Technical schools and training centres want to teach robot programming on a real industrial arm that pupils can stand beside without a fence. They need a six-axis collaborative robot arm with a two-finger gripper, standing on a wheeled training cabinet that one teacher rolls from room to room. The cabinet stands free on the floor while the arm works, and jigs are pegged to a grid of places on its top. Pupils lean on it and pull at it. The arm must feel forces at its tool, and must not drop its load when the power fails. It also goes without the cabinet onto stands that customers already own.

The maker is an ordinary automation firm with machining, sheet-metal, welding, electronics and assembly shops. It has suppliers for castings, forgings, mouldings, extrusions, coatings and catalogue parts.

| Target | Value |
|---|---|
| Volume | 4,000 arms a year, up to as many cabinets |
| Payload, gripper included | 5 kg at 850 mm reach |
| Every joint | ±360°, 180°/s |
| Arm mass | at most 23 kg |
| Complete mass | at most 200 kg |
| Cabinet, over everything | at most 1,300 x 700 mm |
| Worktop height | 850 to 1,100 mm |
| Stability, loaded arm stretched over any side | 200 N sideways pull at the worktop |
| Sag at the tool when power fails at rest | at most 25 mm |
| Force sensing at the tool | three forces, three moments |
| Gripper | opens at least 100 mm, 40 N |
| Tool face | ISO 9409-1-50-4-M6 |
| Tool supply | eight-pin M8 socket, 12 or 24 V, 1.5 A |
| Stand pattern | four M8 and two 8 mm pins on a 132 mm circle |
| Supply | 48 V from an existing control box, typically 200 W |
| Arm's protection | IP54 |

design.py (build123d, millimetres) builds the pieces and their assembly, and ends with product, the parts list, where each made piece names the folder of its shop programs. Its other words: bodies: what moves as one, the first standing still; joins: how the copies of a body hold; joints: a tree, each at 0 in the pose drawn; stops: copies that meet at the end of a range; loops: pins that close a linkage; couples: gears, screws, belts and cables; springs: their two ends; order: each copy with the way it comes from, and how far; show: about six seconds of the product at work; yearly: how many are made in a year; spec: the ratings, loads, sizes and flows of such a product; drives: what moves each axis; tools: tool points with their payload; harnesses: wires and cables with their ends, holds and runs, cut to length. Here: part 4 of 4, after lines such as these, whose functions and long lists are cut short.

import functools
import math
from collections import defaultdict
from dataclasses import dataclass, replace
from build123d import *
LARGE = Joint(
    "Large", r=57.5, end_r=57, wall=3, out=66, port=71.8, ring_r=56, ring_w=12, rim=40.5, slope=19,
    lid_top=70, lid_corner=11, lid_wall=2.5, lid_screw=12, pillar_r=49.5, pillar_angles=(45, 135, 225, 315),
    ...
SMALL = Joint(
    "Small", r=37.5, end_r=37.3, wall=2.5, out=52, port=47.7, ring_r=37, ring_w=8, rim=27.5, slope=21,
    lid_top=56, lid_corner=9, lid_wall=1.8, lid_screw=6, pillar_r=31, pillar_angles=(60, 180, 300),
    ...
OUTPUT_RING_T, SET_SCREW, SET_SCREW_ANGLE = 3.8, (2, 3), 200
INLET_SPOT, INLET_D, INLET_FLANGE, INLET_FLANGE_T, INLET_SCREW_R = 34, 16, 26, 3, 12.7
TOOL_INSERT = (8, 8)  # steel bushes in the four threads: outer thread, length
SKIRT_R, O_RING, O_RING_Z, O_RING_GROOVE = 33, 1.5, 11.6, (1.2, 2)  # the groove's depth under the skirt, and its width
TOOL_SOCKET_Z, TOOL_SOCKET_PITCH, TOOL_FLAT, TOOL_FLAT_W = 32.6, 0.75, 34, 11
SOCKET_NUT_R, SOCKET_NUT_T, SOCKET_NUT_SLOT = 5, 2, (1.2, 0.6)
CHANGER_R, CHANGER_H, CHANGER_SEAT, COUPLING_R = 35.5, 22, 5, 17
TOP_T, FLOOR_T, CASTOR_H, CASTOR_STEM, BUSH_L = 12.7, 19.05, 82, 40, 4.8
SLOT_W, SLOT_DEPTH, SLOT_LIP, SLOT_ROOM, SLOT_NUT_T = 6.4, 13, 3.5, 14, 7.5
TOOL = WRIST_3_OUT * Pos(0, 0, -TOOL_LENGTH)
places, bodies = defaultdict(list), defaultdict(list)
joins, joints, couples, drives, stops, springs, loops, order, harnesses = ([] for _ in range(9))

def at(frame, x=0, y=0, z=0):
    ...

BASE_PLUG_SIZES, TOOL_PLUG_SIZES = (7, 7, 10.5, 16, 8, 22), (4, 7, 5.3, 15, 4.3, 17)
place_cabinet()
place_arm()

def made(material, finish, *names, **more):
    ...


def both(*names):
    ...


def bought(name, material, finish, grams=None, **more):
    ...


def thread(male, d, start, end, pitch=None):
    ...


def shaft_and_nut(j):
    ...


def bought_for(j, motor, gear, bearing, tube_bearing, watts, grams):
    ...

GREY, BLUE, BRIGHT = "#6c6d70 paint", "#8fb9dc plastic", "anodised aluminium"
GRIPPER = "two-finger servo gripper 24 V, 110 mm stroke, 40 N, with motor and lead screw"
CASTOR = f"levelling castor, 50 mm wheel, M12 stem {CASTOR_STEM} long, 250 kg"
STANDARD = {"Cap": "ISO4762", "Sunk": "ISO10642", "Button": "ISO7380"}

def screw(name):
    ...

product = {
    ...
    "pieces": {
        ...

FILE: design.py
        **made("PP", BLUE, *both("lid")),
        **made("acetal (POM)", "light grey plastic", *both("wear ring")),
        **made("rubber NBR", "black rubber", *both("flat ring"), "Forearm flat ring"),
        **made("foam", "black rubber", *both("gasket")),  # closed-cell EPDM sponge
        **made("aluminium 6061-T6", BRIGHT, "Foot", "Upper tube", "Forearm tube", "Sensor body", "Tool plate", "Worktop"),
        **made("aluminium 6061-T6", "aluminium", *both("rear plate"), "Forearm end ring"),
        **made("aluminium 7075-T6", "aluminium", *both("output flange"), "Flexure"),
        **made("aluminium 7075-T6", BRIGHT, "Large clamp half", "Forearm clamp half"),  # over-aged to T73 against stress corrosion
        **shaft_and_nut(LARGE), **shaft_and_nut(SMALL),
        **made("case-hardening steel 16MnCr5", "blackened steel", *both("cable tube")),  # hardened and ground where the lip seal runs
        **made("phosphor bronze", "bronze", *both("friction washer")),
        **made("spring steel", "blackened steel", *both("star wheel")),
        **made("FR4", "green", *both("drive board"), "Reader board", "Sensor board"),
        **made("aluminium 6063-T6", BRIGHT, "Post", "Long top rail", "Short top rail", "Long low rail", "Short low rail", "Long trim", "Upright trim"),
        **made("mild steel S235", "light grey paint", "Floor plate"),
        **made("acrylic", "black plastic", "Front panel"),
        **made("acrylic", "light grey plastic", "Rear panel", "Side panel"),
        **bought_for(LARGE, "frameless servo motor 85 x 18, bore 40, 48 V, 1.8 N m, 5.5 N m peak, 3100 rpm", 25, "sealed ball bearing 61806-2RS, 30 x 42 x 7",
                     "sealed ball bearing 61704-2RS, 20 x 27 x 4", (0.6, 5), (264, 190, 198, 19, 0.2)),
        **bought_for(SMALL, "frameless servo motor 50 x 14, bore 26, 48 V, 0.42 N m, 1.2 N m peak, 3800 rpm", 14, "sealed ball bearing 61803-2RS, 17 x 26 x 5",
                     "sealed ball bearing 61701-2RS, 12 x 18 x 4", (0.4, 3), (66, 44, 39, 8, 0.05)),
        "Strain gauge": bought("silicon strain gauge, full bridge 3000 ohm, gauge factor 100, with leads", "silicon on polyimide", "#b8752a plastic"),
        "Base socket": bought("screened circular panel socket M17, 6 pins (5 + PE), 63 V 16 A, on a square flange with seal, with two headers and an earth tab behind", "brass", "nickel", 30, threads=[
            thread(True, 14, (0, 0, INLET_FLANGE_T), (0, 0, INLET_FLANGE_T + BASE_PLUG_SIZES[1]), 1)]),
        "Base plug": bought("field-wired angled circular plug M17, 6 pins (5 + PE), 63 V 16 A, metal shell with a screen clamp all round", "zinc", "black paint", threads=[
            thread(False, 14, (0, 0, 0), (0, 0, BASE_PLUG_SIZES[1]), 1)]),
        "Tool socket": bought("positionable panel socket M8, 8 pins, 30 V 1.5 A, with leads, its rear thread pre-coated with sealant", "brass", "nickel", 5, threads=[
            thread(True, 8, (0, 0, SOCKET_NUT_T + TOOL_SOCKET_PITCH), (0, 0, -4), TOOL_SOCKET_PITCH), thread(True, 8, (0, 0, 3), (0, 0, 10), 1)]),
        "Tool socket nut": bought(f"slotted ring nut M8 x {TOOL_SOCKET_PITCH}, {2 * SOCKET_NUT_R} x {SOCKET_NUT_T}, tightened to 0.8 N m", "brass", "nickel", threads=[
            thread(False, 8, (0, 0, 0), (0, 0, SOCKET_NUT_T), TOOL_SOCKET_PITCH)]),
        "Tool plug": bought("angled plug M8, 8 pins, moulded", "PA6", "black plastic", 5, threads=[thread(False, 8, (0, 0, 0), (0, 0, 7), 1)]),

        "Changer": bought("tool changer for ISO 9409-1-50-4-M6, with radial pin slot, contacts and lead", "aluminium", "#2b3a44 paint", 130),
        "Gripper body": bought(GRIPPER, "aluminium", BRIGHT, 680, threads=[
            thread(False, 5, (0, s * COUPLING_R, -15), (0, s * (COUPLING_R - 10), -15)) for s in (-1, 1)]),
        "Drive link": bought(GRIPPER, "aluminium", "dark grey paint", 20),
        "Guide link": bought(GRIPPER, "aluminium", "dark grey paint", 15),
        "Fingertip": bought(GRIPPER, "aluminium", "dark grey paint", 15),
        "Castor": bought(CASTOR, "aluminium", "#eeeae0 paint", 520, threads=[thread(True, 12, (0, 0, 0), (0, 0, CASTOR_STEM))]),
        "Castor wheel": bought(CASTOR, "PA6", "black plastic", 55),
        "Slot nut": bought("T-slot nut for profile, slot 6, M6", "steel", "zinc steel", threads=[thread(False, 6, (0, 0, 0), (0, 0, -SLOT_NUT_T))]),
        "Panel washer": bought("large washer 6.4 x 18 x 1.6, DIN 9021", "steel", "zinc steel"),
        "Cable bush": bought("push-in rubber grommet 10 x 20", "rubber", "black rubber"),
        "Plug bush": bought("push-in rubber grommet 22 x 28", "rubber", "black rubber"),
        "Corner bracket": bought("die-cast angle bracket for profile frames, 28 x 28 x 24", "aluminium", "aluminium"),
        "Foot washer": bought("serrated safety washer 8.4 x 13 x 0.8", "spring steel", "zinc steel"),
        "Earth washer": bought("toothed lock washer 4.3 x 8 x 0.5, DIN 6797", "spring steel", "zinc steel"),
        "Thread insert": bought("threaded insert M6 in M8, 8 long, pre-coated", "stainless steel", "stainless steel", threads=[
            thread(True, TOOL_INSERT[0], (0, 0, 0), (0, 0, TOOL_INSERT[1])), thread(False, 6, (0, 0, 0), (0, 0, TOOL_INSERT[1]))]),
        "Sensor seal": {"bought": f"ORING 63x{O_RING}"},
        "Pocket": bought("wall pocket for A4 papers", "PP", "#2a6a9e plastic"),
        **{f"Spacer {n}": bought(f"spacer sleeve 2.7 x 4.5 x {n}", "aluminium", "aluminium") for n in (3, SMALL.spacer, LARGE.spacer)},
        **{name: screw(name) for name in places if name.split(" screw ")[0] in STANDARD},
        "Set screw M2x3": bought("set screw with cup point, ISO 4029, M2 x 3, pre-coated", "steel", "blackened steel", threads=[thread(True, SET_SCREW[0], (0, 0, SET_SCREW[1]), (0, 0, 0))]),
        "Nut M6": {"bought": "ISO7040 M6"},
        "Foot dowel": {"bought": "ISO2338 8x20"},
        "Hub dowel": {"bought": "ISO2338 4x10"},
        "Rim dowel": {"bought": "ISO2338 3x8"},
        "End ring dowel": {"bought": "ISO2338 4x6"},
        "Tool dowel": {"bought": "ISO2338 6x12"},
    },
    "bodies": bodies, "joins": joins, "joints": joints, "stops": stops, "loops": loops, "couples": couples, "springs": springs,
    "drives": drives, "order": order, "harnesses": harnesses,
    # Held level at the fingertips, the full load asks 15 N m of a wrist: under its peak, and allowed for as long as the cycle's mean stays at 11
    "tools": [{"on": "Tool plate-1", "at": at(TOOL), "payload_kg": 5}],
    "show": [
        {"move": {"base": -8, "shoulder": 18, "elbow": -2, "wrist 1": -18, "far finger": 30}, "seconds": 1.2},
        {"move": {"far finger": -22}, "seconds": 0.8},
        {"move": {"base": 55, "shoulder": 10, "elbow": -55, "wrist 1": 10, "wrist 2": -60, "wrist 3": 90}, "seconds": 1.5},
        {"move": {"base": 18, "shoulder": 42, "elbow": -30, "wrist 1": -14, "wrist 2": 0, "wrist 3": 90}, "seconds": 1.3},
        {"move": {"far finger": 20}, "seconds": 0.7},
        {"move": {"base": 0, "shoulder": 0, "elbow": 0, "wrist 1": 0, "wrist 3": 0, "far finger": 0}, "seconds": 1.2}],
    # 20.6 kg of arm, 0.9 kg of gripper and changer, and an estimated 70 kg of cabinet, to which its thick floor adds 66 kg of steel; IP54 is the arm's
    "spec": {"grams": 20600 + 900 + 70000 + 66000, "volts": 48, "watts": 200, "ip": 54, "mates": [["Tool plate-1", "PCD 50"], ["Foot-1", "PCD 132"]]},
}
